**Kick-off: tethered glider for airborne wind energy**

We are going to build a rigid-wing glider that flies figures of eight across the wind and pulls a line off a ground winch, which drives a generator. The buyers are wind-power developers and university groups. They already own winch, catapult and landing deck, and each orders one aircraft. Plan for three a year.

What they need:
- Span 5.5 m, mass 35 kg ready to fly.
- A line pull of 1.8 kN on every stroke, at no more than 40 m/s airspeed. The line's weak link breaks at 2.7 kN, and the aircraft must survive that.
- In flight the line lies up to 45° off plumb in any direction. On the launch tow it runs up to 80° forward of plumb.
- The line is let go on command, at full pull, within 0.5 s.
- Four hours on a charge, from a 37 V main supply that suits their chargers. In fast flight at least 40 W is won back from the air. The winch does the climbing.
- Full sun, with the surface 25 K warmer than the inside, and showers.
- It comes apart with hand tools, with no piece over 4 m, for a trailer. Electronics can be reached for changes.

Fixed by their equipment:
- The line ends in a forged ring, 6 mm wire, 26 mm bore.
- The catapult pushes at 3 g with two 12 mm cross pins, 80 mm between middles, 44 mm above its deck.
- A 6 mm arresting wire stops the aircraft at 2 g after a landing at 20 m/s.

Build cost should stay near €40,000 each, with tooling spread over the first six.

We have a general prototype shop with machining, sheet work, joinery, welding and a paint booth. Outside suppliers cover castings, laminating, plastics forming, moulding, printing, extrusions, springs, coatings and circuit boards.

**Design reasoning**

**What 1.8 kN asks of the wing**

Lift must carry the pull and the weight: 1,800 + 343 = 2,143 N. At 40 m/s the dynamic pressure is 980 Pa, so 3.0 m² needs a lift coefficient of 0.73. A 14 % thick, cambered section gives that with room for turns. Chords of 662 mm at the root, 537 mm at the kink and 420 mm toward the tip make up the area.

Each wing lifts half of the line pull plus half of the fuselage's roughly 190 N, centred about 1.17 m out. At the weak link's 2.7 kN that is 1.7 kN m at the centre, and at working pull 1.16 kN m, returning with every stroke.

**A wing that fits the trailer**

A one-piece wing is 5.5 m long and breaks the 4 m limit. So two wings slide onto a joiner tube through the fuselage. The tube is ground to 49.9 mm with a 41.3 mm bore, section modulus 6,485 mm³: 180 MPa at working pull, 261 MPa at the weak link. 6061 yields near 276 MPa, which leaves 6 %, so the tube is 7075. One shoulder screw a side holds the wing, and two dowels fix its angle.

Beyond the joiner, bought carbon strips carry the bending. Where it ends, working pull bends the wing with 0.67 kN m. Over 80 mm between strips of 24 × 4 mm that gives 87 MPa. A 9 mm birch web joins them. Along the joiner's 440 mm in the wing it hands the bending over to the tube, which at the weak link makes 0.98 kN m / 0.44 m = 2.2 kN of shear. The joiner ribs' slots leave 38 × 9 mm of web for that, and 1.5 × 2,200 / 342 = 9.6 MPa is about all that birch plywood bears. A 6 mm birch doubler on the web's rear face runs past both slots and brings this down to 5.9 MPa; the two ribs are slotted wider to pass over it. Farther out the web sees 5 MPa at most. At the dihedral kink two 2 mm aluminium splices bridge the break, at about 50 MPa.

**Skins for three aircraft a year**

Laminated carbon skins would be stiff enough alone, but each costs hours of lay-up and cure. The cost aim decides for ASA sheet, formed in hollow tools and trimmed on a router. The tool faces the outside, so the airflow sees the true surface. Every shell must widen toward its opening.

ASA is soft. Between spar and rear spar lies 274 mm of skin; at 1.5 mm thick it buckles at 0.01 % strain. Plain sheet would have to be about 9 mm thick to behave. Spruce stringers instead divide it into bays of about 46 mm, which buckle near 0.39 %. The working pull causes about 0.065 % and 25 K of sun about 0.20 %. At the weak link that becomes 0.065 × 1.7/1.16 + 0.20 = 0.295 %, and bays of 55 mm would buckle before it, near 0.27 %. Over the wing servos the rear stringers stop, which leaves the upper skin bays of about 82 mm at the flap and 118 mm at the aileron. Apart from what the slot guards stiffen, these buckle near 0.12 % and 0.059 %, in the sun alone. A 2.5 mm ASA patch bonded inside lifts the wider one to 0.059 × (4/1.5)² = 0.42 %.

Plain ribs, webs and flat frames are laser-cut plywood, which needs no tool. Curved frames, hinge ribs, fairings and servo mounts are printed in PA12.

**From the ring to the wing**

A ball joint swings too little for 45° all round and 80° forward. Two crossed shafts do it: the arm turns from folded aft to 92° ahead of plumb, and 92° to each side, so the pull never bears on a stop. A spring folds it aft when there is no line.

With the line 45° to the side at 2.7 kN, the loaded bush of the upper axis takes about 3.4 kN on 10 × 9 mm, or 38 MPa, which suits a PTFE-lined composite bush. Base, cross and arm are milled from 7075. Four M6 screws hold the base to two 12 mm hanger plates through which the wing joiner passes. The pull therefore reaches the wing without crossing the plastic shell.

**Letting go under load**

A plain pin through the ring would drag with 0.3 × 1,800 = 540 N, while a standard servo with a 28 mm arm pulls 179 N at its peak. A bell-crank hook divides the load first. The ring pulls 12 mm from the pivot and the tail bears at 34 mm, so 1.8 kN becomes 630 N on a half-round shaft of 4 mm radius. Turning that takes 630 × 4 mm × (0.3 + 0.1) = 1.0 N m dry, against 1.7 N m rated. Ninety degrees at 400°/s take 0.23 s, and the ring then pulls the hook open. A rubber block catches the hook. The hook turns on a 5 kN load pin, so the winch control can read the pull.

**Six surfaces, one servo**

Taking the hinge moment coefficient as 0.01 per degree:
- An aileron at 20° and 40 m/s needs 1.6 N m.
- The rudder at 30° needs 2.2 N m.
- The flap needs 1.8 N m at 10° and 40 m/s, and the same at 40° and 20 m/s.

A 5 N m servo through linkages of 0.8:1 or better gives at least 4 N m for short peaks. Flap angles above 10° at full speed exceed the flap's rated 1.8 N m, the rudder exceeds its rating beyond about 23°, and the elevator near full travel. None of these can be held for long. All six surfaces and the release share this servo. At the surfaces it sits on a screwed cover and can be changed from outside.

Only the hinge beside the horn locates a surface along its length. The others let it grow in the sun.

**Pod, boom and tail**

A carbon boom shell would screen the two satellite antennas that give heading. The boom is therefore 2 mm ASA round a 40 × 38 mm carbon tube, with the antennas on top of the tube. A 200 N tail load 1.2 m behind the joint frame stresses the tube to 206 MPa before the shell helps. Two M5 bolts clamp fin and tailplane onto the boom's end.

**Catapult and wire**

Two printed skids have half-round notches for the pins, 12.5 mm wide, as 12 mm would leave no play. At 3 g and an estimated 38.7 kg each takes about 570 N, or 3.0 MPa in the notch. The line passes through the 64 mm between them. The arresting hook hangs 47 mm below the soles and meets the wire first. Its throat is 8 mm wide, and its 16 × 5 mm shank sees 52 MPa at 2 g.

**Power, and winning some back**

Seven servos at rated torque draw 14 A at 8.4 V. With avionics and converter losses that is about 138 W. A 37 V, 18 Ah pack holds 666 Wh, or 4.8 h. It sits far forward, where its 3.7 kg also balances the tail. Two 7.4 V packs back up the servo rail, and either one alone covers the 42 A peak.

A 120 mm rotor on a pylon drives a small motor as a generator, clear of line and ground. At 40 m/s 443 W of wind passes its disc, and I estimate 55 W back.

Wing leads run behind the spar and tail leads inside the carbon tube, with blind-mate plugs at each joint. The arm's leads hang in a loop beside its pitch axis.

**Building and servicing**

Each wing is built up in its lower skins: strips, stringers, web with its doubler, ribs, sleeve, leads, then the upper skins. The fuselage's rear frames are threaded on the tube, the main frames bolted to the hangers, and the shells closed over them. The tether fitting is built on the bench and bolted up from below. Electronics sit on one tray under a canopy with eight screws, and a small lid covers the charge socket.

**Check against the brief**

- Span: met, 5,503 mm.
- Mass: missed. The estimate is 38.7 kg. Formed skins with their stringers are my trade for cost. Question to the buyers: can catapult and deck take slightly more than that? If not, laminated skins have to be costed.
- 1.8 kN at 40 m/s: to be tested; the coefficient needed is 0.74 at the estimated mass. Every stroke takes the joiner from 0 to 180 MPa, which equals 107 MPa reversed. Smooth 7075 bears about 159 MPa, but the sleeves fret the tube, so a cyclic test has to set its life.
- Surviving 2.7 kN: to be tested by proof load. In hot sun the skin then strains 0.295 %, against a limit of 0.27 × (55/46)² = 0.39 % between stringers; over the wing servos it needs the patches named under sun.
- Line angles: met, 92° forward and to each side and 90° aft, against 80° and 45°.
- Release in 0.5 s: to be tested; 0.23 s for the shaft at no-load speed.
- Four hours: to be tested; 4.8 h calculated. 37 V: met.
- 40 W won back: to be tested; 55 W estimated.
- Sun: missed over the wing servos, where the upper skin buckles until four patches of 2.5 mm ASA are bonded inside it, with the slots cut through them and the servo frames' walls shortened to suit; they add about 0.1 kg. Missed on the tail too: its 1.2 mm skins have no stringers, and the tailplane's 195 mm from nose to rear spar, taken as flat, buckle near 0.39 × (46/195)² × (1.2/1.5)² = 0.014 %. Tailplane and fin need stringers, spaced for the thinner skin. Elsewhere to be tested; the skin's buckling margin is the weak spot.
- Showers: to be tested; servos are sealed, canopy and hatch seams taped.
- Longest piece: met, 3.5 m fuselage. Hand tools: met, a 4 mm hex key undoes the two wing bolts and two tail bolts.
- Access to electronics: met on the tray, missed for the two antennas, which are bonded in behind the wing, where there is no hatch. Each needs a seat that unscrews and, above it, a screwed plastic hatch whose frame joins the shell halves where the crown strip is cut; what the openings cost the shell in stiffness has to be worked out.
- Ring and wire: met, with a 6.8 mm slot and an 8 mm throat for 6 mm each. Pins: missed by 1 mm in height; the notches leave them 0.5 mm of play. They lie 44 mm above the soles, but the aircraft rests about 3° tail-down, which makes it 43 mm above the deck: they have to move up 1 mm. The 3 g and 2 g loads are to be tested.
- Cost: not costed; parts, labour and a sixth of the tooling have to be added up against €40,000 before release. Formed skins, plywood, stock carbon and one servo type serve it.

The model that follows doesn't have the antenna hatches and their seats yet, nor the skin patches over the wing servos, the tail's stringers and the raised notches. I hold back its release until they are drawn in, and order no skin tools before the buyers have answered on mass.

design.py (build123d, millimetres) builds the pieces and their assembly, and ends with product, the parts list, where each made piece names the folder of its shop programs. Its other words: bodies: what moves as one, the first standing still; joins: how the copies of a body hold; joints: a tree, each at 0 in the pose drawn; after: joints that move first; holds_by: the pair that keeps a setting, or hand, or load; stops: copies that meet at the end of a range; loops: pins that close a linkage; springs: their two ends; cables: drawn only; order: each copy with the way it comes from, and how far; show: about six seconds of the product at work; stands: false if it is held, hung or bolted down; comes_out: pulls right out; carries: the load of its use; yearly: how many are made in a year; spec: the ratings, loads, sizes and flows of such a product; drives: what moves each axis; balances: it walks, flies, swims or balances. Part 1 of 5:

FILE: design.py
"""Tethered wind energy glider of 5.5 m span. x points forward, y along the left wing, z up from the nose tip."""
import math
from bisect import bisect
from collections import namedtuple
from functools import cache

from build123d import *


BOND, TAIL_BOND = 0.15, 0.19  # least bond line between a skin and what it covers; the methacrylate adhesive fills up to 2
SEAM = 0.16  # bond line between two skins
DOOR_GAP = 0.4  # round hatches and covers
LEAD_IN, PRESS = 0.5, 0.02  # chamfer at the mouth of a bore; how much tighter a pin's seat is, or how much larger a wrapped bush is than its H7 seat
EDGE = 1.0  # half the thickness of a trailing edge

# ---- Wing, tailplane and fin. A panel runs along its own y, with its chords along x in the plane z = 0.
Tip = namedtuple("Tip", "depth setback power fall angle closed step")  # the leading edge falls back by setback over depth
Panel = namedtuple("Panel", "start end lead_in lead_out chord_in chord_out thick camber wall hinge tip")
INCIDENCE, DIHEDRAL, KINK = 2.5, 1, 3.5
WING_Z, ROOT_Y = 25, 130
INNER = Panel(0, 1485, 180, 130, 662, 537, 0.14, 0.035, 1.5, 0.815, None)
OUTER = Panel(0, 1140, 130, 96, 537, 420, 0.14, 0.035, 1.5, 0.815, Tip(125, 370, 3.5, 0, 60, True, 160))
TAILPLANE = Panel(-670, 670, 0, 0, 284, 284, 0.12, 0, 1.2, 0.785, Tip(110, 80, 4, 0.6, 80, True, 100))
FIN = Panel(0, 568, 0, -61, 386, 276, 0.10, 0, 1.2, 0.655, Tip(80, 36, 4, 0, 50, False, 45))
WING_AT = Pos(0, 0, WING_Z) * Rot(0, -INCIDENCE, 0)
INNER_AT = WING_AT * Pos(0, ROOT_Y, 0) * Rot(DIHEDRAL, 0, 0)
OUTER_ON_INNER = Pos(0, INNER.end, 0) * Rot(KINK, 0, 0)
OUTER_AT = INNER_AT * OUTER_ON_INNER
TAIL_X, TAIL_Z, FIN_X, FIN_Z = -1846, 78, -1824, 100
TAILPLANE_AT = Pos(TAIL_X, 0, TAIL_Z)
FIN_AT = Pos(FIN_X, 0, FIN_Z) * Rot(90, 0, 0)

# Spars, ribs, stringers and joiner
PLAY = 0.2  # in slots, mortises and holes that are glued
SPAR_X, WEB, WEB_END = -45, 9, 940
DOUBLER, DOUBLER_ENDS = 6, (160, 500)  # behind the web, past the slots of both joiner ribs
CAPS = {INNER: (24, 4, 1484), OUTER: (20, 2, 935)}  # carbon strip: width, thickness, length
RIB, ROOT_RIB, JOINER_RIB, KINK_RIB, REAR_SPAR = 4, 9, 6, 12, 4
JOINER_RIBS, INNER_RIBS, OUTER_RIBS, TIP_RIB = (220, 440), (670, 940, 1210), (230, 450, 720), 993
CABLE_X, LIGHTENING, RIB_RIM = -95, (60, -160, -222), 18  # holes in the wing ribs
# Spruce stringers, alike under both skins: from where, how long, and at which shares of the chord. The rear ones stop at the servo's frame
Run = namedtuple("Run", "panel start length shares")
STRINGERS = [Run(INNER, 10, 1466, (0.085, 0.14, 0.195, 0.25, 0.427, 0.496, 0.564, 0.632)), Run(INNER, 10, 684, (0.702,)), Run(INNER, 800, 676, (0.702,)),
             Run(OUTER, 9, 981, (0.085, 0.16, 0.24, 0.43, 0.513)), Run(OUTER, 9, 457, (0.597, 0.68)), Run(OUTER, 574, 416, (0.597, 0.68))]
STRINGER, NOSE_STRIP = (4, 10), 7  # width and depth; depth of the spruce moulding that both skins lap at the leading edge
WHOLE_RUN = {INNER: STRINGERS[0], OUTER: STRINGERS[3]}
SPLICE_LENGTH, SPLICE = 300, 2
JOINER_X, JOINER_Z, JOINER_D, JOINER_BORE, JOINER_LENGTH = -9, 26, 49.9, 41.28, 1140  # ground from tube 2 x 3/16 inch
SLEEVE_D, SLEEVE_WALL, SLEEVE_LENGTH, CENTRE_SLEEVE_LENGTH = 54, 2, 446, 256  # honed to 50 H8
PACKERS, PACKER_LENGTH, PACKER_HEIGHT = (220, 435), 150, 28  # from the centre line
WING_BOLT_Y, WING_BOLT_HOLE, COLLAR_D, COLLAR_WIDTH, COLLAR_SEAT, COLLAR_TOP = 535, 8.2, 62, 28, 30, 38
DOWELS, DOWEL_D, DOWEL_LENGTH, DOWEL_OUT = ((120, 14), (-290, 18)), 10, 24, 14
PLUG_X, PLUG_Z, PLUG_D, PLUG_LENGTH = -115, 24, 16, 24
FAIRING_SPLIT, FAIRING_WALL, FAIRING_FACE, FAIRING_FLARE, ROOT_GAP = -186, 2.5, 4, 8, 0.6
TAIL_SPAR_X, TAIL_SPAR_D, TAIL_SPAR_LENGTH, TAIL_RIBS, TAIL_BLOCK = -68, 20, 1120, (185, 370, 555), 24
POST_X, POST_D, POST_FOOT, POST_LENGTH, CARBON_WALL = -1958, 16, 24, 556, 1
FIN_RIBS, FIN_RIB, FIN_PLUG = (190, 330, 470), 3, 14
TAIL_BOLTS, TAIL_BOLT_SEAT = (-1885, -2005), 48
FIN_PLUG_AT, ELEVATOR_PLUG_AT, PLUG_WAY = Pos(-1936, 0, 78), Pos(-1982, 0, 54), 12  # where the tail's plugs meet their sockets
TAIL_PLUGS = (FIN_PLUG_AT, ELEVATOR_PLUG_AT)
FIN_FOOT_X, PEDESTAL_Z, SPIGOT, PRINT_WALL = -2056, 38, 18, 2.5

# ---- Control surfaces: from and to along the hinge, hinge places, horn place, the sides of horn and servo cover,
# the way that the servo lies from its arm, and the arm's lean
Surface = namedtuple("Surface", "panel start end hinges horn side door lie lean")
FLAP = Surface(INNER, 4, 1477, (75, 690, 1363), 730, 1, -1, 1, 10)
AILERON = Surface(OUTER, 3, 980, (140, 465, 880), 505, 1, -1, 1, 0)
ELEVATOR = Surface(TAILPLANE, -680, 680, (-540, -170, 170, 540), -85, 1, -1, -1, 0)
RUDDER = Surface(FIN, 14, 603, (60, 296, 536), 140, -1, -1, 1, 0)  # its linkage is on the left side
SHELL = 1.2
ELEVATOR_NOTCH = (200, 11)  # under the rudder: width, depth
HINGE_REACH, BRACKET_FOOT, BRACKET_BLADE, BRACKET_HEIGHT = 24, (26, 3), 3, 8
BRACKET_TONGUE, HINGE_SCREW_X, HINGE_SCREW_SEAT, HINGE_ACCESS = (8, 22), 39, 8, 8
HINGE_BLOCK, BLOCK_HEIGHTS = (22, 16), {INNER: 26, OUTER: 26, TAILPLANE: 16, FIN: 16}
HINGE_NOTCH, HINGE_RIB, HINGE_PIN, HINGE_BUSH, END_RIB, HORN_RIB = 6, 16, 3, 4.5, 3, 6
HINGE_PLAY, HINGE_FLOAT = 0.5, 3  # the hinge next to the horn locates the surface; the others let it grow in the sun
HORN_PLATE, HORN_PIVOT, LEVER, LEVER_EYE = (28, 44, 2), (2, 15), 3.8, 4.5
ARM, LINK, LINK_ROD, CLEVIS_PIN = 28, 64, 30, 4
CLEVIS_SIDE, CLEVIS_FORK, CLEVIS_LENGTH = 8, 16, 24  # DIN 71752 G 4 x 16
SLOT, SLOT_AT, GUARD, COVER_SLOT = (40, 16), 58, (52, 40, 1), (32, 10)

# Standard servo: 40 x 20 case, ear holes on 49.5 x 10, 25-tooth spline
SERVO_LENGTH, SERVO_WIDTH, SERVO_UP, SERVO_DOWN, SERVO_AXIS = 40.4, 20, 10, 27, 10.1
SERVO_EARS, SERVO_EAR, SERVO_HOLES, SERVO_TO_ARM = 54.5, 2.5, (49.5, 10), 16
SPLINE_D, SPLINE_ROOT, SPLINE_TEETH, SPLINE_TOP, SPLINE_PLAY = 5.9, 5.3, 25, 15, 0.04
SERVO_MID = SERVO_LENGTH / 2 - SERVO_AXIS
SERVO_POST, PILOT = (8.5, 12), 2.3  # the pilot hole takes a 2.9 screw for plastics
COVER, COVER_MID, COVER_SCREWS, COVER_RAIL, COVER_PAD, COVER_FRAME = (61, 92), 20, (44, 78), 5.5, 13, 8
COVER_PLATE, COVER_BOSS, FRAME_WALL = 3, 6, (56, 3)

# ---- Fuselage rows: x, half width, keel, crown
ROWS = [(-2046, 9, 26, 50, 0), (-2000, 22, 6, 56, 0), (-1920, 31, -4, 60, 0), (-1810, 34, -6, 62, 0), (-1480, 39, -9, 69, 0),
        (-1260, 45, -11, 78, 0), (-1040, 53, -12, 93, 0), (-820, 62, -13, 112, 0.03), (-570, 78, -18, 135, 0.2),
        (-360, 94, -22, 157, 0.34), (-180, 106, -26, 177, 0.3), (-70, 111, -28, 190, 0.25), (-20, 112, -29, 202, 0.23),
        (25, 113, -30, 217, 0.22), (80, 114, -31, 226, 0.2), (200, 116, -34, 231, 0.14), (350, 118, -38, 234, 0.08),
        (500, 118, -45, 231, 0.04), (650, 116, -51, 222, 0), (850, 108, -57, 196, 0), (1060, 94, -58, 157, 0),
        (1220, 75, -52, 114, 0), (1320, 58, -43, 80, 0), (1390, 41, -31, 51, 0), (1422, 29, -23, 35, 0),
        (1440, 17, -14, 20, 0), (1448, 8, -6, 10, 0)]
WALL, COVER_STEP = 2, 15  # the step between the sections of canopy and hatch
SADDLE_X, BOOM_X, NOSE_X = -1810, -700, 1390
CANOPY_SILL = [(224, 250), (238, 220), (258, 197), (284, 180), (330, 162), (410, 139), (506, 119), (610, 104), (800, 88), (900, 84),
               (1070, 81), (1200, 80), (1265, 80), (1300, 85), (1318, 104)]
HATCH_SILL = [(-36, 225), (-28, 197), (-14, 177), (10, 155), (52, 133), (108, 122), (170, 128), (228, 154), (275, 196), (290, 250)]
POD_FRAMES, POD_FRAME_WIDTHS, POD_FRAME_DEPTH, SCREW_RISE = (330, 610, 900, 1186), (14, 12, 12, 12), 8, 9
WINDOW, WINDOW_AT, WINDOW_TILT = (124, 28), (1056, 113), -3
WINDOW_SCREW_X, WINDOW_LAP, WINDOW_REBATE, WINDOW_FRAME, WINDOW_PAD = 1106, 5, 3, 7, 18
LID_HOOK, LID_HOOK_Y, LID_HOOK_REACH, WINDOW_GAP = (3, 10), -75, 2, 0.5  # thickness and width of the hook at the lid's rear end
BUTTON_AT, BUTTON_D = (972, 123), 19
MAST_X, MAST_Y, PITOT_Z, PITOT_FROM, PITOT_TO, PITOT_D = 392, -28, 270, 366, 440, 5
PROBE_D, PROBE_Z, PROBE_TIP, PROBE_LENGTH, PROBE_HOLES = 10, 2, 1453, 16, (1.6, 2.9)
NIPPLE_D, NIPPLE_WALL, NIPPLE_LENGTH, NIPPLE_IN = 1.5, 0.25, 24, 6  # a tube in each hole of the probe takes its hose
PITOT_NIPPLE = (2, 60)  # from the pitot tube down through its mast, to the hose

# Frames, seam strips, backbone and tray
BOOM_FRAMES, JOINT_FRAME, JOINT_HUB, HOOK_FRAME_X, HATCH_FRAME_X, FRAME = (-1500, -1100), 36, 16, -340, 245, 6
MAIN_FRAMES, MAIN_FRAME, FRAME_WAY = (-70, 50), 9, (64, 22, 36)  # cable ways: y, z, diameter
Strip = namedtuple("Strip", "start end s")  # both shells lap it; s is 0 at the crown and 1 at the keel
STRIPS, STRIP = (Strip(-1791, -719, 1), Strip(-1791, -719, 0), Strip(-681, -338, 1), Strip(-681, -40, 0), Strip(249, 1377, 1)), (24, 2)
BACKBONE_D, BACKBONE_WALL, BACKBONE_Z, BACKBONE_FROM, BACKBONE_TO = 40, 1, 30, -1835, -325
HANGER, HANGER_Y, HANGER_FOOT, HANGER_TOP, HANGER_BOLTS, HANGER_THREAD = 12, 21, -16, 88, (12, 74), 16
GNSS_X, GNSS_SIDE, GNSS_HEIGHT, GNSS_SEAT = (-560, -1000), 32, 10, 25  # the boom has no hatch, so these antennas are bonded in for good
TRAY, TRAY_FROM, TRAY_TO, TRAY_WIDTH, TRAY_TAPER, TRAY_NOSE, TRAY_EDGE, TRAY_BEAM = 3, 320, 1200, 134, 1145, 66, 8, 9

# ---- Landing gear. The aircraft rests on two skids and the end of its boom, with the folded tether fitting 10 clear of the ground.
# The line passes between the skids, and the catapult pushes in a notch of each
SKID_Y, SKID_WIDTH, SKID_FROM, SKID_TO, SKID_NOSE, SKID_SOLE = 40, 16, 130, 234, 256, 196
SKID_TOP, SKID_SHOULDER, SKID_FOOT, SKID_SEAT, SKID_SCREWS = -12, -38, -112, -50, (152, 212)
SKID_NOTCH, SKID_WINDOW, KEEL_TOP, KEEL_WALL = (-68, 12.5), (182, -68, 52, 30), 0, 4  # notch: z, diameter; window: x, z, height, length
# The arresting hook hangs 47 below the skids. The deck pushes it up, and the wire draws it out in line with the pull; its bolt lies outside the skin
ARRESTOR, ARRESTOR_X, ARRESTOR_Z, ARRESTOR_HANG, ARRESTOR_LIFT = 5, -215, -46, 55, 58
ARRESTOR_SHANK, ARRESTOR_HEEL, ARRESTOR_THROAT, ARRESTOR_BILL, ARRESTOR_BOLT = 16, 18, (112, 8), 20, (8, 12)  # throat: from the bolt, width
KEEL_CHEEK, KEEL_GAP, KEEL_LUG, SHOE_WIDTH, TENON = 3, 5.6, (52, 11), 32, (-10, 4)  # lug: length at the skin, radius at the bolt
CHEEK_PLAY = 0.3  # of a cheek in its slot of the printed shoe

# ---- Pylon and propeller. Rows: z, trailing edge, leading edge, thickness over chord
# The rotor pulls about 5 N, so it is the winch that tows the aircraft up. In fast flight the rotor drives its motor, and gives back about 55 W
# of what servos and avionics draw from the drive pack
PYLON_FOOT_ROWS = [(208, 14, 214, 0.26), (226, 24, 208, 0.25), (240, 32, 196, 0.22), (250, 39, 182, 0.19), (258, 43, 175, 0.175)]
PYLON_ROWS = [(258, 44, 173, 0.17), (310, 60, 185, 0.175), (362, 75, 197, 0.18)]
PYLON_SCREWS, PYLON_SCREW_Z, PYLON_SCREW_Y = (131, 159), 298, -9.5
PYLON_BOLTS, PYLON_BOLT_SEAT, PYLON_WAY_X, TONGUE, BRIDGE_Z, BRIDGE_WIDTH = (88, 145), 245, 108, (42, 12, 50), 205, 30
MOTOR_Z, MOTOR_D, MOTOR_FROM, MOTOR_TO, MOTOR_SHAFT = 362, 26, 138, 210, 4
BAND_X, BAND_WIDTH, BAND_D = 168, 8, 33
BAND_TONGUE, BAND_SLIT, BAND_SCREW_Z = (14, 44), (1, 25), -19.5  # width and length; the screw lies on the left side
ROTOR_X, ROTOR_D, ROTOR_PITCH, BLADES, HUB_D, HUB_LENGTH = 212, 120, 110, 5, 20, 9
SPINNER_LENGTH, SPINNER_TIP, SPINNER_RIM, SPINNER_THREAD, TOMMY_D, TOMMY_Z = 19, 7, 3, 10, 2, 14.5
AERIAL_X, AERIAL_D, AERIAL_LENGTH, STUB_X, FIN_STEP_X, FIN_TOP, FIN_DECK = -2032, 7, 140, -1932, -2004, 697, 672

# ---- Tether fitting, 35 mm before the centre of gravity. Its arm follows the line past the horizontal on every side, so that the pull never
# bears on a stop; without a line a spring folds it aft under the belly
TETHER_X, PITCH_Z, AXES_APART, SWING, FOLD = -10, -62, 38, 92, 90
BASE_FLANGE, BASE_BOLTS, BASE_WAY = (82, 84, 8), 33, (34, 12)  # the way for the leads: y, diameter
CROSS, FORK_GAP, FORK_HALF, CHEEK_R = 20, 22.4, 21, 13  # the gap leaves 0.4 of float between the bushes' flanges
PIVOT_D, PIVOT_BUSH, BUSH_FLANGE = 10, (12, 9), (18, 1)
PIVOT_PIN, PIVOT_MAGNET = (3, 18), (6, 2.5)
SENSOR_SIDE, SENSOR_HEIGHT, SENSOR_SEAT, SENSOR_SCREWS = 24, 8, 5, (7, 7.5)
SPRING_WIRE, SPRING_R, SPRING_COILS, SPRING_PITCH, SPRING_BEND, SPRING_PRELOAD = 2.5, 16, 12, 2.7, 5, 120  # 0.6 N m folded, 1.6 N m ahead
DRUM_D, DRUM_FLANGE, BUFFER_X, BUFFER = 26, (40, 4), -80, (20, 14)
YOKE_WAY, SEAR_DROP, YOKE_END = (26, 20), 52, 100  # below the roll axis; the way for the load pin's lead has a diameter too
# The ring pulls the hook open as soon as the half-round sear lets its tail pass. At 1800 N the sear bears 630 N, and turns with 1 N m when dry
HOOK, HOOK_HUB, HOOK_LEVER, HOOK_TAIL, HOOK_TRAVEL, HOOK_PIN = 8, 8.5, 12, 36, 55, 4
HOOK_SEAT, HOOK_FINGER, HOOK_ROUND, HOOK_FLANK, HOOK_BACK, SEAR_BITE = 5, 18, 3, 76, 86, 25  # the last three are angles
# Let go under load, the hook flies open against a block of NBR, 90 Shore A, which stands on a floor in the yoke's slot
RECOIL_LENGTH, RECOIL_FLOOR, RECOIL_CORNER = 14, 3, 2.5
RECOIL_PIN_Z, RECOIL_HOLE, RECOIL_GRIP = 5, 6, 0.4  # a pin presses the block's foot on the floor, and the hole leaves it room to give
RELEASE_D, RELEASE_BUSH, RELEASE_TRAVEL, COUPLING = 8, (10, 8), 90, 14
RELEASE_SCREWS, RELEASE_THREAD, RELEASE_PLATE, RELEASE_SERVO_Y = (15.5, 16), 8, 6, 30
CELL_D, CELL_HEAD, CELL_SCREW_Z = 10, (16, 14), 14
RING_WIRE, RING_BORE, RING_DROP = 6, 26, 60

# ---- Equipment on the tray: x, y, length, width, height
Unit = namedtuple("Unit", "x y length width height")
CONTROLLER, INERTIAL, RECEIVER = Unit(380, 0, 40, 66, 16), Unit(470, 24, 56, 44, 24), Unit(470, -28, 48, 24, 14)
MODEM, SATELLITE, AIR_DATA = Unit(560, -28, 56, 32, 14), Unit(560, 24, 56, 40, 14), Unit(930, 0, 30, 40, 16)
CONVERTER, MAIN_FUSE, BACKER = Unit(935, 42, 40, 32, 24), Unit(935, -42, 30, 20, 18), Unit(872, 0, 32, 64, 16)
LOGIC, MONITOR = Unit(624, 24, 24, 36, 14), Unit(624, -24, 24, 40, 14)
FLIGHT_BOARD, POWER_BOARD = Unit(690, 0, 80, 70, 1.6), Unit(795, 0, 90, 80, 1.6)
FLIGHT_PLUGS = {"link": (33, 0), "inertial": (-33, 16), "receiver": (-33, 0), "motor": (-33, -15), "satellite": (-19, 29), "pitch": (-4, 29), "roll": (9, 29), "load": (22, 29),
                "modem": (-19, -29), "air": (0, -29), "battery": (19, -29), "supply": (33, 19)}
POWER_PLUGS = {"supply": (36, 0), "left wing": (-18, 32), "right wing": (-18, -32), "elevator": (-20, 16), "rudder": (-20, 0), "release": (-20, -16), "link": (-39, 0), "logic": (29, -26)}
CONTROL_PACKS, DRIVE_PACK = Unit(1075, 0, 140, 92, 32), Unit(1075, 0, 190, 100, 94)  # the control packs lie in a well of the tray, and the drive pack over them
UNITS, BOARDS, PACKS = (CONTROLLER, INERTIAL, RECEIVER, MODEM, SATELLITE, AIR_DATA, CONVERTER, MAIN_FUSE, BACKER, LOGIC, MONITOR), (FLIGHT_BOARD, POWER_BOARD), (DRIVE_PACK, CONTROL_PACKS)
STANDOFF, BOARD_INSET, EAR, EAR_THICKNESS = 6, 5, 5, 3
PACK_ROOM, PACK_PAD, HOOP, FENCE = 3.5, (80, 20, 5), 20, {DRIVE_PACK: 44, CONTROL_PACKS: 22}  # foam on every side takes up a pack's tolerance and swelling
CHARGE_Z, CHARGE_LUG = 116, (22, 16)


# ======== Surfaces. A curve gives (station, a, b) for a place t along a body and s round it.
def between(a, b, count):
    return [a + (b - a) * k / count for k in range(count + 1)]


def body_row(x):
    """Half width, keel, crown and droop of the fuselage at x, on a smooth curve through ROWS."""
    def slope(j, i):
        p, q, r = ROWS[max(j - 1, 0)], ROWS[j], ROWS[min(j + 1, len(ROWS) - 1)]
        if p is q or q is r:
            return (r[i] - p[i]) / (r[0] - p[0])
        return ((q[i] - p[i]) / (q[0] - p[0]) * (r[0] - q[0]) + (r[i] - q[i]) / (r[0] - q[0]) * (q[0] - p[0])) / (r[0] - p[0])

    k = min(max(bisect([r[0] for r in ROWS], x) - 1, 0), len(ROWS) - 2)
    a, b = ROWS[k], ROWS[k + 1]
    h = b[0] - a[0]
    t = (x - a[0]) / h
    return [(1 + 2 * t) * (1 - t) ** 2 * a[i] + t * (1 - t) ** 2 * h * slope(k, i) + t * t * (3 - 2 * t) * b[i] + t * t * (t - 1) * h * slope(k + 1, i) for i in range(1, 5)]


def body_curve(x, s):
    """The fuselage: s is 0 at the crown, 1 at the keel, and negative on the right side."""
    half, keel, crown, droop = body_row(x)
    c = math.cos(math.pi * s)
    return x, (keel + crown) / 2 + (crown - keel) / 2 * c, half * math.sin(math.pi * s) * (1 - droop * c)


def plan(panel, y):
    """Leading edge and chord at y."""
    f = (y - panel.start) / (panel.end - panel.start)
    return panel.lead_in + (panel.lead_out - panel.lead_in) * f, panel.chord_in + (panel.chord_out - panel.chord_in) * f


def aerofoil(thick, camber, s):
    """Height over chord of a four-digit section; s squared is the share of the chord, and s is negative below."""
    u = s * s
    half = 5 * thick * (0.2969 * abs(s) - 0.126 * u - 0.3516 * u ** 2 + 0.2843 * u ** 3 - 0.1036 * u ** 4)
    return math.copysign(1, s) * half + camber * u * (1 - u) * (5.5 - 3 * u)


def panel_curve(panel):
    def curve(t, s):
        y, back, fall, tip = t, 0, 1, panel.tip
        if tip and abs(t) > panel.end - tip.depth:
            turn = (abs(t) - panel.end + tip.depth) / tip.depth
            share = math.sin(turn) / math.sin(math.radians(tip.angle))
            y, back, fall = math.copysign(panel.end - tip.depth * (1 - share), t), tip.setback * share ** tip.power, math.cos(turn) ** tip.fall
        lead, chord = plan(panel, y)
        return y, lead - back - (chord - back) * s * s, fall * (chord - back) * aerofoil(panel.thick, panel.camber, s) + EDGE * s * abs(s)
    return curve


def panel_stations(panel, before=0, after=0):
    """Stations close together round the tip and further apart inboard; before and after lengthen the open ends."""
    if not panel.tip:
        return between(panel.start - before, panel.end + after, 8)
    tip, first = panel.tip, max(panel.start, 0)
    step = tip.depth * math.radians(tip.angle) / 12
    stations = [panel.end - tip.depth + step * k for k in range(13)]
    while stations[0] - first > 2 * step:
        step = min(step * 1.4, tip.step)
        stations.insert(0, stations[0] - step)
    if not tip.closed:
        stations[-1] += after
    return [-t for t in stations[::-1]] + [0] + stations if panel.start < 0 else [first - before] + stations


def lean(curve, t, s):
    """The outward normal within the section, and how fast the surface moves that way along the body."""
    (_, a0, b0), (_, a1, b1) = curve(t, s - 1e-4), curve(t, s + 1e-4)
    run = math.hypot(a1 - a0, b1 - b0)
    na, nb = (b1 - b0) / run, (a0 - a1) / run
    (y0, a0, b0), (y1, a1, b1) = curve(t - 0.01, s), curve(t + 0.01, s)
    return na, nb, ((a1 - a0) * na + (b1 - b0) * nb) / (y1 - y0)


def inset(curve, t, s, depth, rounded=False):
    """A point that lies depth under the surface. Round a tip the whole section moves inboard as well."""
    y, a, b = curve(t, s)
    na, nb, slope = lean(curve, t, s)
    rim = lean(curve, t, 0)[2] if rounded else 0
    shift = depth * rim / math.hypot(1, rim)
    inward = depth * math.hypot(1, slope) - shift * slope
    return y + shift, a - inward * na, b - inward * nb


def on_panel(y, a, b):
    return Vector(a, y, b)


def on_body(x, a, b):
    return Vector(x, b, a)


def spline(points):
    points = list(points)
    return Edge.make_spline(points, parameters=list(range(len(points))))


def hull(curve, place, stations, s0, s1, depth=0, rounded=False):
    """The solid under the surface from s0 to s1, closed by a flat."""
    sections = [[place(*inset(curve, t, s, depth, rounded)) for s in between(s0, s1, max(8, round(20 * abs(s1 - s0))))] for t in stations]
    return Solid.make_loft([Wire([spline(points), Edge.make_line(points[-1], points[0])]) for points in sections])


def half_hull(curve, place, stations, side):
    """The solid on one side of the seam."""
    def rim(t, s, way):
        if abs(curve(t, s)[2]) > SEAM:
            return s
        return s + way * 1e-3 * SEAM / 2 / abs(curve(t, s + way * 1e-3)[2])

    wires = []
    for t in stations:
        rows = [curve(t, s) for s in between(rim(t, 0, side), rim(t, side, -side), 20)]
        first, last = (place(y, a, side * SEAM / 2) for y, a, _ in (rows[0], rows[-1]))
        points = [first, *(place(*r) for r in rows[1:])]
        if abs(rows[-1][2]) < SEAM:
            wires.append(Wire([spline([*points[:-1], last]), Edge.make_line(last, first)]))
        else:
            wires.append(Wire([spline(points), Edge.make_line(points[-1], last), Edge.make_line(last, first)]))
    return Solid.make_loft(wires)


def body_stations(x0, x1, step=30):
    return between(x0, x1, max(4, round((x1 - x0) / step)))


def body_arch(x0, x1, s0, s1, depth=0, step=30):
    return hull(body_curve, on_body, body_stations(x0, x1, step), s0, s1, depth)


def body_round(stations, depth=0):
    halves = [[[on_body(*inset(body_curve, x, s, depth)) for s in between(s0, s0 + 1, 16)] for s0 in (-0.5, 0.5)] for x in stations]
    return Solid.make_loft([Wire([spline(points) for points in pair]) for pair in halves])


def solve(value, low, high):
    """Where value changes its sign between low and high."""
    rising = value(high) > value(low)
    for _ in range(40):
        middle = (low + high) / 2
        low, high = (middle, high) if (value(middle) < 0) == rising else (low, middle)
    return middle


def skin_z(panel, x, y, side, depth=0):
    curve = panel_curve(panel)
    return inset(curve, y, solve(lambda s: inset(curve, y, s, depth)[1] - x, 0.02 * side, side), depth)[2]


def skin_plane(panel, x, y, side, depth=0):
    """The plane that touches a panel's skin at x, y; its z points outward."""
    at = lambda dx, dy: Vector(x + dx, y + dy, skin_z(panel, x + dx, y + dy, side, depth))
    along = at(1, 0) - at(-1, 0)
    return Plane(at(0, 0), x_dir=along, z_dir=along.cross(at(0, 1) - at(0, -1)) * side)


def body_plane(x, s):
    """The plane that touches the fuselage; its z points outward."""
    at = lambda dx, ds: on_body(*body_curve(x + dx, s + ds))
    along = at(0.5, 0) - at(-0.5, 0)
    return Plane(at(0, 0), x_dir=along, z_dir=along.cross(at(0, 1e-3) - at(0, -1e-3)))


def body_s(x, z):
    return solve(lambda s: body_curve(x, s)[1] - z, 0, 1)


def layer(panel, side, x0, x1, y0, y1, top, bottom):
    """A patch that follows a panel's skin, between two depths."""
    wires = []
    for y in between(y0, y1, 3):
        outer, inner = ([Vector(x, y, skin_z(panel, x, y, side, depth)) for x in between(x0, x1, 6)] for depth in (top, bottom))
        wires.append(Wire([spline(outer), Edge.make_line(outer[-1], inner[-1]), spline(inner[::-1]), Edge.make_line(inner[0], outer[0])]))
    return Solid.make_loft(wires)


def section_face(panel, y, depth, reach=0.95):
    """The room inside a panel at y, drawn in x and z."""
    curve = panel_curve(panel)
    points = [Vector(*inset(curve, y, s, depth)[1:]) for s in between(-reach, reach, 36)]
    return upright(Face(Wire([spline(points), Edge.make_line(points[-1], points[0])])))


def upright(face):
    return face if face.normal_at().Z > 0 else -face


def outline(*points):
    return upright(Face(Wire.make_polygon([Vector(*p) for p in points])))


def turned(*points):
    """Half the section of a round piece, as radius and z."""
    return Plane.XZ * outline(*points)


def handed(place, hand):
    """A place on the left side, or for hand -1 its mirror image on the right."""
    plane = Plane(place)
    flip = lambda v: (v.X, hand * v.Y, v.Z)
    return Location(Plane(flip(plane.origin), x_dir=flip(plane.x_dir), z_dir=flip(plane.z_dir)))


def mirrored(part):
    with BuildPart() as twin:
        add(part)
        mirror(about=Plane.XZ, mode=Mode.REPLACE)
    return twin.part


def spot(place, x=0, y=0, z=0):
    return (place * Pos(x, y, z)).position


def way(place, x=0, y=0, z=0):
    return spot(place, x, y, z) - spot(place)


UP = (Align.CENTER, Align.CENTER, Align.MIN)
DOWN = (Align.CENTER, Align.CENTER, Align.MAX)
ALONG_X, ALONG_Y, FLIP = Rot(0, 90, 0), Rot(-90, 0, 0), Rot(180, 0, 0)


# ======== Hinges and linkages
def hinge_section(panel, y):
    """The hinge point at y, the nose radius about it, and the trailing edge."""
    lead, chord = plan(panel, y)
    s = math.sqrt(panel.hinge)
    top, bottom = (chord * aerofoil(panel.thick, panel.camber, k * s) + k * EDGE * s * s for k in (1, -1))
    return Vector(lead - chord * panel.hinge, y, (top + bottom) / 2), 0.985 * (top - bottom) / 2, Vector(lead - chord, y, 0)


def hinge_at(panel):
    """The hinge in its panel: y along the axis, the trailing edge in the plane z = 0."""
    (a, _, tail), (b, _, _) = hinge_section(panel, 0), hinge_section(panel, panel.end)
    axis = (b - a).normalized()
    normal = (a - tail).cross(axis).normalized()
    return Location(Plane(a, x_dir=axis.cross(normal), z_dir=normal))


def wedge(panel, y):
    """Nose radius, chord behind the hinge and slope of the flanks of a control surface at y."""
    at, radius, tail = hinge_section(panel, y)
    chord = (at - tail).length
    return radius, chord, math.asin(radius / math.hypot(chord, EDGE)) - math.atan2(EDGE, chord)


def wedge_points(panel, y, depth, floor):
    """Nose, middle of the nose arc, start of the flank, and where the flank meets the floor; all depth under the outside."""
    radius, _, slope = wedge(panel, y)
    r, end = radius - depth, math.pi / 2 + slope
    arc = [(r * math.cos(a), r * math.sin(a)) for a in between(math.asin(floor / r), end, 2)]
    return [*arc, (arc[-1][0] - (arc[-1][1] - floor) / math.tan(slope), floor)]


def lip_line(surface, side, ys):
    """Where the fixed skin ends over the nose of its surface."""
    panel, points = surface.panel, []
    for y in ys:
        radius = wedge(panel, y)[0]
        at = spot(hinge_at(panel), math.sqrt(2 * radius * (panel.wall + 0.5)), y, side * radius)
        points.append((at.X, at.Y))
    return points


Linkage = namedtuple("Linkage", "station horn pivot servo arm pin link door")


@cache
def linkage(surface):
    """Places of horn, servo, arm and link in the panel, and of the servo's cover seen along z."""
    panel = surface.panel
    station = hinge_at(panel) * Pos(0, surface.horn, 0) * Rot(0 if surface.side > 0 else 180, 0, 0)
    radius, _, slope = wedge(panel, surface.horn)
    horn = Rot(0, -math.degrees(slope), 0) * Pos(0, 0, radius + BOND)
    pivot = spot(horn, HORN_PIVOT[0], 0, HORN_PIVOT[1])
    z = radius - 10 if panel.camber else 0
    tilt = math.radians(surface.lean)
    pin_z = z + ARM * math.cos(tilt)
    pin_x = pivot.X + math.sqrt(LINK ** 2 - (pin_z - pivot.Z) ** 2)
    x = pin_x - ARM * math.sin(tilt)
    servo = Pos(x, surface.lie * SERVO_TO_ARM, z) * Rot(90 * surface.lie, 0, 0)
    link = Pos(pivot) * Rot(0, -math.degrees(math.asin((pin_z - pivot.Z) / LINK)), 0)
    middle = spot(station, x + SERVO_MID, surface.lie * COVER_MID, surface.door * surface.side * (radius + 8))
    axis = way(hinge_at(panel), y=1)
    door = Pos(middle.X, middle.Y, 0) * Rot(0, 0, -math.degrees(math.atan2(axis.X, axis.Y)))
    return Linkage(station, station * horn, station * Pos(pivot), station * servo, station * servo * Rot(0, 0, surface.lie * (90 - surface.lean)),
                   station * Pos(pin_x, 0, pin_z), station * link, door)


def slot_at(surface):
    middle = spot(linkage(surface).station, SLOT_AT, 0, wedge(surface.panel, surface.horn)[0] + 4)
    return Pos(middle.X, middle.Y, 0) * Rot(0, 0, linkage(surface).door.orientation.Z)


def guard_at(surface):
    middle = slot_at(surface).position
    return Location(skin_plane(surface.panel, middle.X, middle.Y, surface.side, -0.12)) * Rot(0, 0, slot_at(surface).orientation.Z)


def cover_screws(surface):
    """Where the four screws of a servo cover bear on it."""
    spots = [spot(linkage(surface).door, i * COVER_SCREWS[0] / 2, j * COVER_SCREWS[1] / 2) for i in (-1, 1) for j in (-1, 1)]
    return [Location(skin_plane(surface.panel, p.X, p.Y, surface.door)) for p in spots]


def hinge_screws(surface):
    """Where the screw of each hinge bears in its block, z pointing out."""
    return [hinge_at(surface.panel) * Pos(HINGE_SCREW_X, y, -HINGE_SCREW_SEAT) * FLIP for y in surface.hinges]


def ear_holes():
    return [(SERVO_MID + i * SERVO_HOLES[0] / 2, j * SERVO_HOLES[1] / 2) for i in (-1, 1) for j in (-1, 1)]


# ======== Wing, tailplane and fin skins
def skin_cutouts(surface, side):
    """What is trimmed from a skin, seen along its z: the bay of the control surface, the slot, the cover's opening, and holes for bolts and keys."""
    panel = surface.panel
    with BuildSketch() as cuts:
        if surface is AILERON:
            end = hinge_at(panel) * Pos(0, surface.end + 3, 0)
            (x0, y0), (x1, y1) = lip_line(surface, side, (-20, surface.end + 3))
            back = spot(end, -150)
            add(outline((x0, y0), (x1, y1), (back.X, back.Y), (back.X - 100, y0)))
            fillet(cuts.vertices().sort_by_distance((x1, y1, 0))[0], 3.2)
        elif surface is ELEVATOR:
            x = lip_line(surface, side, (0,))[0][0]
            nose = hinge_at(panel).position.X + wedge(panel, 0)[0] + 1.2
            y, far = panel.end - panel.tip.depth, panel.end + 30
            half = [(x, y), (nose, y + 30), (nose, far), (x - 100, far)]
            add(outline(*half, *[(a, -b) for a, b in half[::-1]]))
        else:
            (x0, y0), (x1, y1) = lip_line(surface, side, (-30, panel.end + 30))
            add(outline((x0, y0), (x1, y1), (x1 - 200, y1), (x0 - 200, y0)))
        with Locations(linkage(surface).door):
            if side == surface.door:
                RectangleRounded(COVER[0] + 2 * DOOR_GAP, COVER[1] + 2 * DOOR_GAP, 5 + DOOR_GAP)
        with Locations(slot_at(surface)):
            if side == surface.side != surface.door:
                RectangleRounded(*SLOT, 4)
        if side < 0:
            for screw, y in zip(hinge_screws(surface), surface.hinges):
                mouth = spot(screw, z=wedge(panel, y)[0] + 3 - HINGE_SCREW_SEAT)
                with Locations((mouth.X, mouth.Y)):
                    Circle(HINGE_ACCESS / 2)
        if surface is FLAP and side < 0:
            with Locations((JOINER_X, WING_BOLT_Y - ROOT_Y)):
                Circle(9)
        if surface is ELEVATOR:
            for x, d in (*tail_holes(), *[(ELEVATOR_PLUG_AT.position.X, PLUG_D)] * (side < 0)):
                with Locations((x - TAIL_X, 0)):
                    Circle(d / 2 + 0.5)
    return cuts.sketch


def tail_holes():
    return [(POST_X, POST_D + 0.2), (FIN_PLUG_AT.position.X, PLUG_D + PLAY), *[(x, 6) for x in TAIL_BOLTS]]


def kink_plane():
    """The outer skins are mitred to the inner panel's end."""
    return Plane(OUTER_ON_INNER.inverse() * Pos(0, INNER.end + SEAM, 0) * ALONG_Y)


@cache
def make_skin(surface, side):
    panel = surface.panel
    curve, mitre = panel_curve(panel), 8 * (panel is OUTER)
    with BuildPart() as skin:
        add(half_hull(curve, on_panel, panel_stations(panel, mitre), side))
        add(hull(curve, on_panel, panel_stations(panel, mitre + 2, 2), -0.1 * side, 1.01 * side, panel.wall, True), mode=Mode.SUBTRACT)
        extrude(skin_cutouts(surface, side), 100, both=True, mode=Mode.SUBTRACT)
        if mitre:
            split(bisect_by=kink_plane())
    return skin.part


def shell_cutouts(surface):
    with BuildSketch() as cuts:
        for y in surface.hinges:
            with Locations((12, y)):
                SlotOverall(40, HINGE_NOTCH)
        if surface is ELEVATOR:
            with Locations((-wedge(surface.panel, 0)[1], 0)):
                RectangleRounded(2 * ELEVATOR_NOTCH[1], ELEVATOR_NOTCH[0], 4)
    return cuts.sketch


@cache
def make_surface_shell(surface):
    """One half of a control surface: a quarter-round nose and a flat flank."""
    wires = []
    for y in between(surface.start, surface.end, 8):
        outer, inner = ([Vector(a, y, b) for a, b in wedge_points(surface.panel, y, depth, SEAM / 2)] for depth in (0, SHELL))
        chord = wedge(surface.panel, y)[1]
        corners = [outer[2], Vector(-chord, y, EDGE), Vector(-chord, y, SEAM / 2), inner[3], inner[2]]
        wires.append(Wire([Edge.make_three_point_arc(*outer[:3]), *(Edge.make_line(a, b) for a, b in zip(corners, corners[1:])),
                           Edge.make_three_point_arc(*inner[2::-1]), Edge.make_line(inner[0], outer[0])]))
    with BuildPart() as shell:
        add(Solid.make_loft(wires))
        extrude(shell_cutouts(surface), 50, both=True, mode=Mode.SUBTRACT)
    return shell.part


# ======== Fuselage shells
def sill_face(points, gap=0):
    """The side view of an opening, drawn in x and z, smaller by gap."""
    steps = [(points[min(k + 1, len(points) - 1)], points[max(k - 1, 0)]) for k in range(len(points))]
    ways = [Vector(a[0] - b[0], a[1] - b[1]).normalized() for a, b in steps]
    sill = [Vector(x - gap * w.Y, z + gap * w.X) for (x, z), w in zip(points, ways)]
    corners = [sill[-1], Vector(sill[-1].X, 300), Vector(sill[0].X, 300), sill[0]]
    return upright(Face(Wire([Edge.make_spline(sill), *(Edge.make_line(a, b) for a, b in zip(corners, corners[1:]))])))


def sill_z(x):
    edge = Edge.make_spline([Vector(*p) for p in CANOPY_SILL])
    return (edge @ solve(lambda u: (edge @ u).X - x, 0, 1)).Y


def canopy_screws(x):
    s = body_s(x, sill_z(x) + SCREW_RISE)
    return [Location(body_plane(x, hand * s)) for hand in (1, -1)]


def side_openings():
    """Openings of a pod half, drawn in x and z."""
    with BuildSketch() as cuts:
        add([sill_face(CANOPY_SILL), sill_face(HATCH_SILL)])
        for at, d in ((spot(WING_AT, JOINER_X, 0, JOINER_Z), SLEEVE_D + 2 * BOND), (spot(WING_AT, PLUG_X, 0, PLUG_Z), PLUG_D + 12)):
            with Locations((at.X, at.Z)):
                Circle(d / 2)
    return cuts.sketch


def belly_openings():
    """Openings in the belly, drawn in x and y."""
    with BuildSketch() as cuts:
        with Locations((TETHER_X, 0)):
            RectangleRounded(BASE_FLANGE[0] + 4, BASE_FLANGE[1] + 4, 6)
        with Locations(((SKID_FROM + SKID_TO) / 2, SKID_Y), ((SKID_FROM + SKID_TO) / 2, -SKID_Y)):
            RectangleRounded(SKID_TO - SKID_FROM + 3, SKID_WIDTH + 3, 3.2)
        with Locations((ARRESTOR_X, 0)):
            RectangleRounded(KEEL_LUG[0] + 4, KEEL_GAP + 2 * KEEL_CHEEK + 2, 3.2)
    return cuts.sketch


def body_half(x0, x1):
    with BuildPart() as half:
        add(half_hull(body_curve, on_body, body_stations(x0, x1), 1))
        add(body_arch(x0 - 2, x1 + 2, -0.04, 1.04, WALL), mode=Mode.SUBTRACT)
    return half.part


@cache
def make_pod_shell():
    with BuildPart() as shell:
        add(body_half(BOOM_X + SEAM / 2, NOSE_X - SEAM / 2))
        with BuildSketch(Plane.XZ):
            add(side_openings())
        extrude(amount=200, both=True, mode=Mode.SUBTRACT)
        with BuildSketch():
            add(belly_openings())
        extrude(amount=-80, mode=Mode.SUBTRACT)
    return shell.part


@cache
def make_boom_shell():
    return body_half(SADDLE_X + SEAM / 2, BOOM_X - SEAM / 2)


def seam_band(strip, width, top, bottom):
    """A band along the crown or keel, between two depths."""
    with BuildPart() as band:
        add(body_arch(strip.start, strip.end, strip.s - 0.25, strip.s + 0.25, top))
        add(body_arch(strip.start - 2, strip.end + 2, strip.s - 0.3, strip.s + 0.3, bottom), mode=Mode.SUBTRACT)
        Box(5000, width, 600, mode=Mode.INTERSECT)
    return band.part


STRIP_DEPTH = WALL + BOND + STRIP[1]


def make_seam_strip(k):
    return seam_band(STRIPS[k], STRIP[0], WALL + BOND, STRIP_DEPTH)


def crown_shell(x0, x1):
    with BuildPart() as shell:
        add(body_arch(x0, x1, -0.56, 0.56, 0, COVER_STEP))
        add(body_arch(x0 - 2, x1 + 2, -0.6, 0.6, WALL, COVER_STEP), mode=Mode.SUBTRACT)
    return shell.part


def window_face(grow):
    with BuildSketch() as window:
        with Locations(WINDOW_AT):
            RectangleRounded(WINDOW[0] + 2 * grow, WINDOW[1] + 2 * grow, 9 + grow, rotation=WINDOW_TILT)
    return window.sketch


def button_at():
    return Location(body_plane(BUTTON_AT[0], -body_s(*BUTTON_AT)))


def mast_at():
    return Location(body_plane(MAST_X, solve(lambda s: body_curve(MAST_X, s)[2] - MAST_Y, -0.4, 0)))


def canopy_holes():
    return [*[(at, 3.4) for x in POD_FRAMES for at in canopy_screws(x)], (button_at(), BUTTON_D + 0.2), (mast_at(), 8)]


@cache
def make_canopy():
    with BuildPart() as canopy:
        add(crown_shell(CANOPY_SILL[0][0] - 10, CANOPY_SILL[-1][0] + 10))
        with BuildSketch(Plane.XZ):
            add(sill_face(CANOPY_SILL, DOOR_GAP))
        extrude(amount=200, both=True, mode=Mode.INTERSECT)
        with BuildSketch(Plane.XZ):
            add(window_face(0))
        extrude(amount=200, mode=Mode.SUBTRACT)
        for at, d in canopy_holes():
            with Locations(at):
                Cylinder(d / 2, 12, mode=Mode.SUBTRACT)
    return canopy.part


def hatch_face():
    with BuildSketch() as hatch:
        add(sill_face(HATCH_SILL, DOOR_GAP))
        add(sill_face(CANOPY_SILL), mode=Mode.SUBTRACT)
    return hatch.sketch


def pylon_holes():
    return [*[(x, 6) for x in PYLON_BOLTS], (PYLON_WAY_X, 9)]


@cache
def make_pylon_hatch():
    with BuildPart() as hatch:
        add(crown_shell(HATCH_SILL[0][0] - 10, HATCH_SILL[-1][0] + 10))
        with BuildSketch(Plane.XZ):
            add(hatch_face())
        extrude(amount=200, both=True, mode=Mode.INTERSECT)
        for x, d in pylon_holes():
            with Locations((x, 0, body_row(x)[2])):
                Cylinder(d / 2, 20, mode=Mode.SUBTRACT)
    return hatch.part


# ======== Spars and ribs. Flat pieces are drawn in x and z, and lie evenly about y = 0.
SPANWISE = Rot(0, 0, 90)


def flat(thickness):
    return Plane.XZ.offset(-thickness / 2)


def cap_at(panel, side):
    """A spar cap's place: y along it, z outward from its outer face."""
    start = 4.5 if panel is OUTER and side > 0 else 0.3
    a, b = (Vector(SPAR_X, y, skin_z(panel, SPAR_X, y, side, panel.wall + PLAY)) for y in (start, start + CAPS[panel][2]))
    across = (b - a).cross(skin_plane(panel, SPAR_X, b.Y / 2, side).z_dir)
    return Location(Plane((a + b) / 2, x_dir=across, z_dir=across.cross(b - a)))


def web_edge(panel, side, y, gap=PLAY):
    return skin_z(panel, SPAR_X, y, side, panel.wall + PLAY + CAPS[panel][1] + gap)


def web_middle(panel, y):
    return (web_edge(panel, 1, y) + web_edge(panel, -1, y)) / 2


def on_web(panel, y, z):
    at = spot(OUTER_ON_INNER if panel is OUTER else Location(), 0, y, z)
    return at.Y, at.Z


def web_face(start, end, gap):
    """The web between the caps, from start in the inner panel to end in the outer."""
    edges = [[on_web(panel, y, web_edge(panel, side, y, gap)) for panel, y in ((INNER, start), (INNER, INNER.end + 1), (OUTER, 10), (OUTER, end))] for side in (-1, 1)]
    return outline(*edges[0], *edges[1][::-1])


def wing_ribs():
    """Panel, place and thickness of the ribs that are slotted over the web."""
    return [(INNER, ROOT_RIB / 2, ROOT_RIB), *[(INNER, y, JOINER_RIB) for y in JOINER_RIBS], *[(INNER, y, RIB) for y in INNER_RIBS], *[(OUTER, y, RIB) for y in OUTER_RIBS]]


def make_spar_web():
    with BuildPart() as web:
        with BuildSketch(flat(WEB)):
            add(web_face(0, WEB_END, PLAY))
            for panel, y, thickness in wing_ribs():
                with Locations(Pos(*on_web(panel, y, web_middle(panel, y))) * Rot(0, 0, KINK * (panel is OUTER))):
                    Rectangle(thickness + PLAY, 60, align=UP[1:], mode=Mode.SUBTRACT)
        extrude(amount=WEB)
    return web.part


def make_splice():
    with BuildPart() as splice:
        with BuildSketch(flat(SPLICE)):
            add(web_face(INNER.end - SPLICE_LENGTH / 2, SPLICE_LENGTH / 2, 2 * PLAY))
        extrude(amount=SPLICE)
    return splice.part


def make_web_doubler():
    """It backs the lower half of the web, which is all that the joiner ribs' slots leave."""
    with BuildPart() as doubler:
        with BuildSketch(flat(DOUBLER)):
            add(outline(*[(y, web_edge(INNER, -1, y, 1)) for y in DOUBLER_ENDS], *[(y, web_middle(INNER, y) - PLAY) for y in DOUBLER_ENDS[::-1]]))
        extrude(amount=DOUBLER)
    return doubler.part


def make_spar_cap(panel):
    width, thickness, length = CAPS[panel]
    with BuildPart() as cap:
        Box(width, length, thickness, align=DOWN)
    return cap.part


def behind_ribs(panel, y):
    """All that lies behind the front face of the rear spar, at y."""
    face = Plane(hinge_at(panel) * Pos(HINGE_REACH + REAR_SPAR + 0.05, 0, 0) * ALONG_X)
    o, n = face.origin, face.z_dir
    edge = [(o.X - (n.Y * (y - o.Y) + n.Z * (z - o.Z)) / n.X, z) for z in (-90, 90)]
    return outline(*edge, (-900, 90), (-900, -90))


def cap_notches(panel, y):
    width, thickness, _ = CAPS[panel]
    notches = []
    for side in (1, -1):
        cap = cap_at(panel, side)
        along = (y - cap.position.Y) / way(cap, y=1).Y
        corners = [spot(cap, i * (width / 2 + PLAY), along, z) for i, z in ((-1, 3), (-1, -thickness - 0.1), (1, -thickness - 0.1), (1, 3))]
        notches.append(outline(*[(p.X, p.Z) for p in corners]))
    return notches


@cache
def stringer_at(run, share, side):
    """The middle of a stringer's outer face: y along it, z outward."""
    curve, s = panel_curve(run.panel), side * math.sqrt(share)
    a, b = (on_panel(*inset(curve, y, s, run.panel.wall + BOND)) for y in (run.start, run.start + run.length))
    x, z, _ = lean(curve, run.start, s)
    across = (b - a).cross(Vector(x, 0, z))
    return Location(Plane((a + b) / 2, x_dir=across, z_dir=across.cross(b - a)))


def make_stringer(k):
    with BuildPart() as stringer:
        Box(STRINGER[0], STRINGERS[k].length, STRINGER[1], align=DOWN)
    return stringer.part


def passes(run, panel, y):
    return run.panel is panel and run.start < y < run.start + run.length


def stringer_notches(panel, y, thickness):
    """Each opens straight up or down, so that the rib slips over a stringer that leans."""
    notches = []
    for side, at in [(side, stringer_at(run, share, side)) for run in STRINGERS if passes(run, panel, y) for share in run.shares for side in (1, -1)]:
        along, half = (y - at.position.Y) / way(at, y=1).Y, (STRINGER[0] + PLAY + thickness * abs(way(at, y=1).X)) / 2
        floor = [spot(at, i * half, along, -STRINGER[1] - 0.1) for i in (-1, 1)]
        mouth = [corner + (way(at, z=16) if way(at, x=i).X * way(at, z=1).X > 0 else Vector(0, 0, 16 * side)) for i, corner in zip((-1, 1), floor)]
        notches.append(outline(*[(p.X, p.Z) for p in (*floor, *mouth[::-1])]))
    return notches


def inner_nose(panel, y):
    return Vector(plan(panel, y)[0] - panel.wall - BOND, y, 0)


def nose_strip_at(panel):
    run = WHOLE_RUN[panel]
    a, b = inner_nose(panel, run.start), inner_nose(panel, run.start + run.length)
    return Location(Plane((a + b) / 2, x_dir=(b - a).cross(Vector(0, 0, 1)), z_dir=(0, 0, 1)))


def nose_strip_face(panel):
    """The inside of the nose at the strip's outer end, drawn in x and z."""
    y = WHOLE_RUN[panel].start + WHOLE_RUN[panel].length
    at = lambda s: Vector(*inset(panel_curve(panel), y, s, panel.wall + BOND)[1:]) - (inner_nose(panel, y).X, 0)
    points = [at(s) for s in between(*[solve(lambda s: at(s).X + NOSE_STRIP, 0.02 * side, 0.3 * side) for side in (-1, 1)], 12)]
    return upright(Face(Wire([spline(points), Edge.make_line(points[-1], points[0])])))


def make_nose_strip(panel):
    with BuildPart() as strip:
        with BuildSketch(flat(WHOLE_RUN[panel].length)):
            add(nose_strip_face(panel))
        extrude(amount=WHOLE_RUN[panel].length)
    return strip.part


def rib_hole(panel, x, y, largest=48):
    """Centre and radius of a hole midway between the skins."""
    top, bottom = (skin_z(panel, x, y, side, panel.wall) for side in (1, -1))
    return (x, (top + bottom) / 2), round(min(top - bottom - 2 * RIB_RIM, largest)) / 2


def across_root(x, z, y):
    """Where a line parallel to the joiner crosses the inner panel at y."""
    return x, z - y * math.tan(math.radians(DIHEDRAL))

def make_wing_rib(k):
    panel, y, thickness = wing_ribs()[k]
    root, skew = k == 0, thickness * math.tan(math.radians(DIHEDRAL)) + 0.1
    holes = [rib_hole(panel, x, y) for x in (CABLE_X, *LIGHTENING) if x > hinge_section(panel, y)[0].X + 70]
    if root:
        holes = [(across_root(x, z, y), (d + skew) / 2) for x, z, d in (*[(*at, DOWEL_D) for at in DOWELS], (PLUG_X, PLUG_Z, PLUG_D))]
    if panel is INNER and y < SLEEVE_LENGTH:
        holes.append((across_root(JOINER_X, JOINER_Z, y), (SLEEVE_D + skew) / 2))
    with BuildPart() as rib:
        with BuildSketch(flat(thickness)):
            add(section_face(panel, y + thickness / 2, panel.wall + BOND))
            add([behind_ribs(panel, y + thickness / 2), *cap_notches(panel, y)], mode=Mode.SUBTRACT)
            if not root:
                add(stringer_notches(panel, y, thickness), mode=Mode.SUBTRACT)
                with Locations((inner_nose(panel, y + thickness / 2).X - NOSE_STRIP - 0.05, 0)):
                    Rectangle(20, 60, align=(Align.MIN, Align.CENTER), mode=Mode.SUBTRACT)
            with Locations((SPAR_X, web_middle(panel, y) + 0.1)):
                Rectangle(WEB + PLAY, 60, align=DOWN[1:], mode=Mode.SUBTRACT)
            if y in JOINER_RIBS:
                with Locations((SPAR_X - WEB / 2, web_middle(panel, y) + 0.1)):
                    Rectangle(DOUBLER + PLAY / 2, 60, align=(Align.MAX, Align.MAX), mode=Mode.SUBTRACT)
            for at, radius in holes:
                with Locations(at):
                    Circle(radius, mode=Mode.SUBTRACT)
        extrude(amount=thickness)
    return rib.part


def make_kink_rib(front):
    """It carries both skins at the dihedral break, in two parts before and behind the splices."""
    y = KINK_RIB / 2
    with BuildPart() as rib:
        with BuildSketch(flat(KINK_RIB)):
            with Locations((0, 0.1)):
                add(section_face(OUTER, y, OUTER.wall + 0.1))
            add([behind_ribs(OUTER, 3 * y)], mode=Mode.SUBTRACT)
            for lift in (-0.1, 0.4):
                with Locations((0, lift)):
                    add(cap_notches(INNER, INNER.end), mode=Mode.SUBTRACT)
            with Locations((SPAR_X + (1 if front else -1) * (WEB / 2 + SPLICE + 0.05), 0)):
                Rectangle(500, 200, align=(Align.MAX if front else Align.MIN, Align.CENTER), mode=Mode.SUBTRACT)
            for x in (CABLE_X, *LIGHTENING):
                at, radius = rib_hole(OUTER, x, y)
                with Locations(at):
                    Circle(radius, mode=Mode.SUBTRACT)
        extrude(amount=KINK_RIB)
    return rib.part


def make_tip_rib():
    y = TIP_RIB + RIB / 2
    with BuildPart() as rib:
        with BuildSketch(flat(RIB)):
            add(section_face(OUTER, y, OUTER.wall + BOND, 0.98))
            for x in (SPAR_X + 70, SPAR_X, CABLE_X - 10, LIGHTENING[1]):
                at, radius = rib_hole(OUTER, x, y)
                with Locations(at):
                    Circle(radius, mode=Mode.SUBTRACT)
        extrude(amount=RIB)
    return rib.part


def rear_spar_at(surface):
    return hinge_at(surface.panel) * Pos(HINGE_REACH + REAR_SPAR / 2, 0, 0) * SPANWISE


def make_rear_spar(surface):
    panel, hinge = surface.panel, hinge_at(surface.panel)
    ends = {FLAP: (2, 1484), AILERON: (4.5, TIP_RIB), ELEVATOR: (-558, 558), RUDDER: (2, 566)}[surface]

    def edge(y, side):
        def outside(z):
            p = spot(hinge, HINGE_REACH, y, z)
            return p.Z - skin_z(panel, p.X, p.Y, side, panel.wall + 0.1)
        return y, solve(outside, 0, 40 * side)

    with BuildPart() as spar:
        with BuildSketch(flat(REAR_SPAR)):
            add(outline(edge(ends[0], -1), edge(ends[1], -1), edge(ends[1], 1), edge(ends[0], 1)))
            with Locations(*[(y, 0) for y in surface.hinges]):
                Rectangle(BRACKET_TONGUE[0] + PLAY, BRACKET_HEIGHT + PLAY, mode=Mode.SUBTRACT)
        extrude(amount=REAR_SPAR)
    return spar.part


# ======== Wing joint
JOINER_AT = WING_AT * Pos(JOINER_X, 0, JOINER_Z)


def bore(d, length):
    """A through hole along z about its middle, with a lead-in at each mouth."""
    half = [(0, length / 2), (d / 2 + LEAD_IN, length / 2), (d / 2, length / 2 - LEAD_IN)]
    with BuildPart() as hole:
        revolve(turned(*half, *[(r, -z) for r, z in half[::-1]]), Axis.Z)
    return hole.part


def make_tube(d, wall, length, holes=(), lead_in=False):
    """Along y about its middle, with cross holes for the wing bolts."""
    with BuildPart() as tube:
        with BuildSketch(flat(length)):
            Circle(d / 2)
            Circle(d / 2 - wall, mode=Mode.SUBTRACT)
        extrude(amount=length)
        if lead_in:
            chamfer(tube.edges().filter_by(GeomType.CIRCLE).sort_by(SortBy.RADIUS)[:2], 2 * LEAD_IN)
        for y in holes:
            with Locations((0, y, 0)):
                Cylinder(WING_BOLT_HOLE / 2, 2 * d, mode=Mode.SUBTRACT)
    return tube.part


SLEEVE_Y = ROOT_Y + ROOT_GAP + SLEEVE_LENGTH / 2


def make_joiner():
    return make_tube(JOINER_D, (JOINER_D - JOINER_BORE) / 2, JOINER_LENGTH, (-WING_BOLT_Y, WING_BOLT_Y))


def make_wing_sleeve():
    return make_tube(SLEEVE_D, SLEEVE_WALL, SLEEVE_LENGTH, (WING_BOLT_Y - SLEEVE_Y,), lead_in=True)


def make_centre_sleeve():
    return make_tube(SLEEVE_D, SLEEVE_WALL, CENTRE_SLEEVE_LENGTH, lead_in=True)


def make_sleeve_saddle():
    with BuildPart() as saddle:
        with BuildSketch(flat(PACKER_LENGTH)):
            with Locations((SPAR_X + WEB / 2 - JOINER_X, 0)):
                Rectangle(12, PACKER_HEIGHT, align=(Align.MIN, Align.CENTER))
            Circle(SLEEVE_D / 2 + 0.1, mode=Mode.SUBTRACT)
        extrude(amount=PACKER_LENGTH)
    return saddle.part


def make_bolt_collar():
    with BuildPart() as collar:
        with BuildSketch(flat(COLLAR_WIDTH)):
            Circle(COLLAR_D / 2)
            with Locations((0, (COLLAR_TOP - COLLAR_SEAT - 6) / 2)):
                RectangleRounded(24, COLLAR_TOP + COLLAR_SEAT + 6, 3)
        extrude(amount=COLLAR_WIDTH)
        add(ALONG_Y * bore(SLEEVE_D + PLAY, COLLAR_WIDTH), mode=Mode.SUBTRACT)
        Cylinder(3.5, COLLAR_TOP, align=UP, mode=Mode.SUBTRACT)
        Cylinder(WING_BOLT_HOLE / 2, COLLAR_SEAT, align=UP, mode=Mode.SUBTRACT)
        with Locations(Pos(0, 0, -COLLAR_SEAT - 6) * Rot(180, 0, 0)):
            CounterBoreHole(WING_BOLT_HOLE / 2, 7, 6, COLLAR_SEAT)
    return collar.part


def root_pins():
    """x, z and diameter of what passes from the wing into its fairing."""
    return [(JOINER_X, JOINER_Z, SLEEVE_D), (PLUG_X, PLUG_Z, PLUG_D), *[(x, z, DOWEL_D) for x, z in DOWELS]]
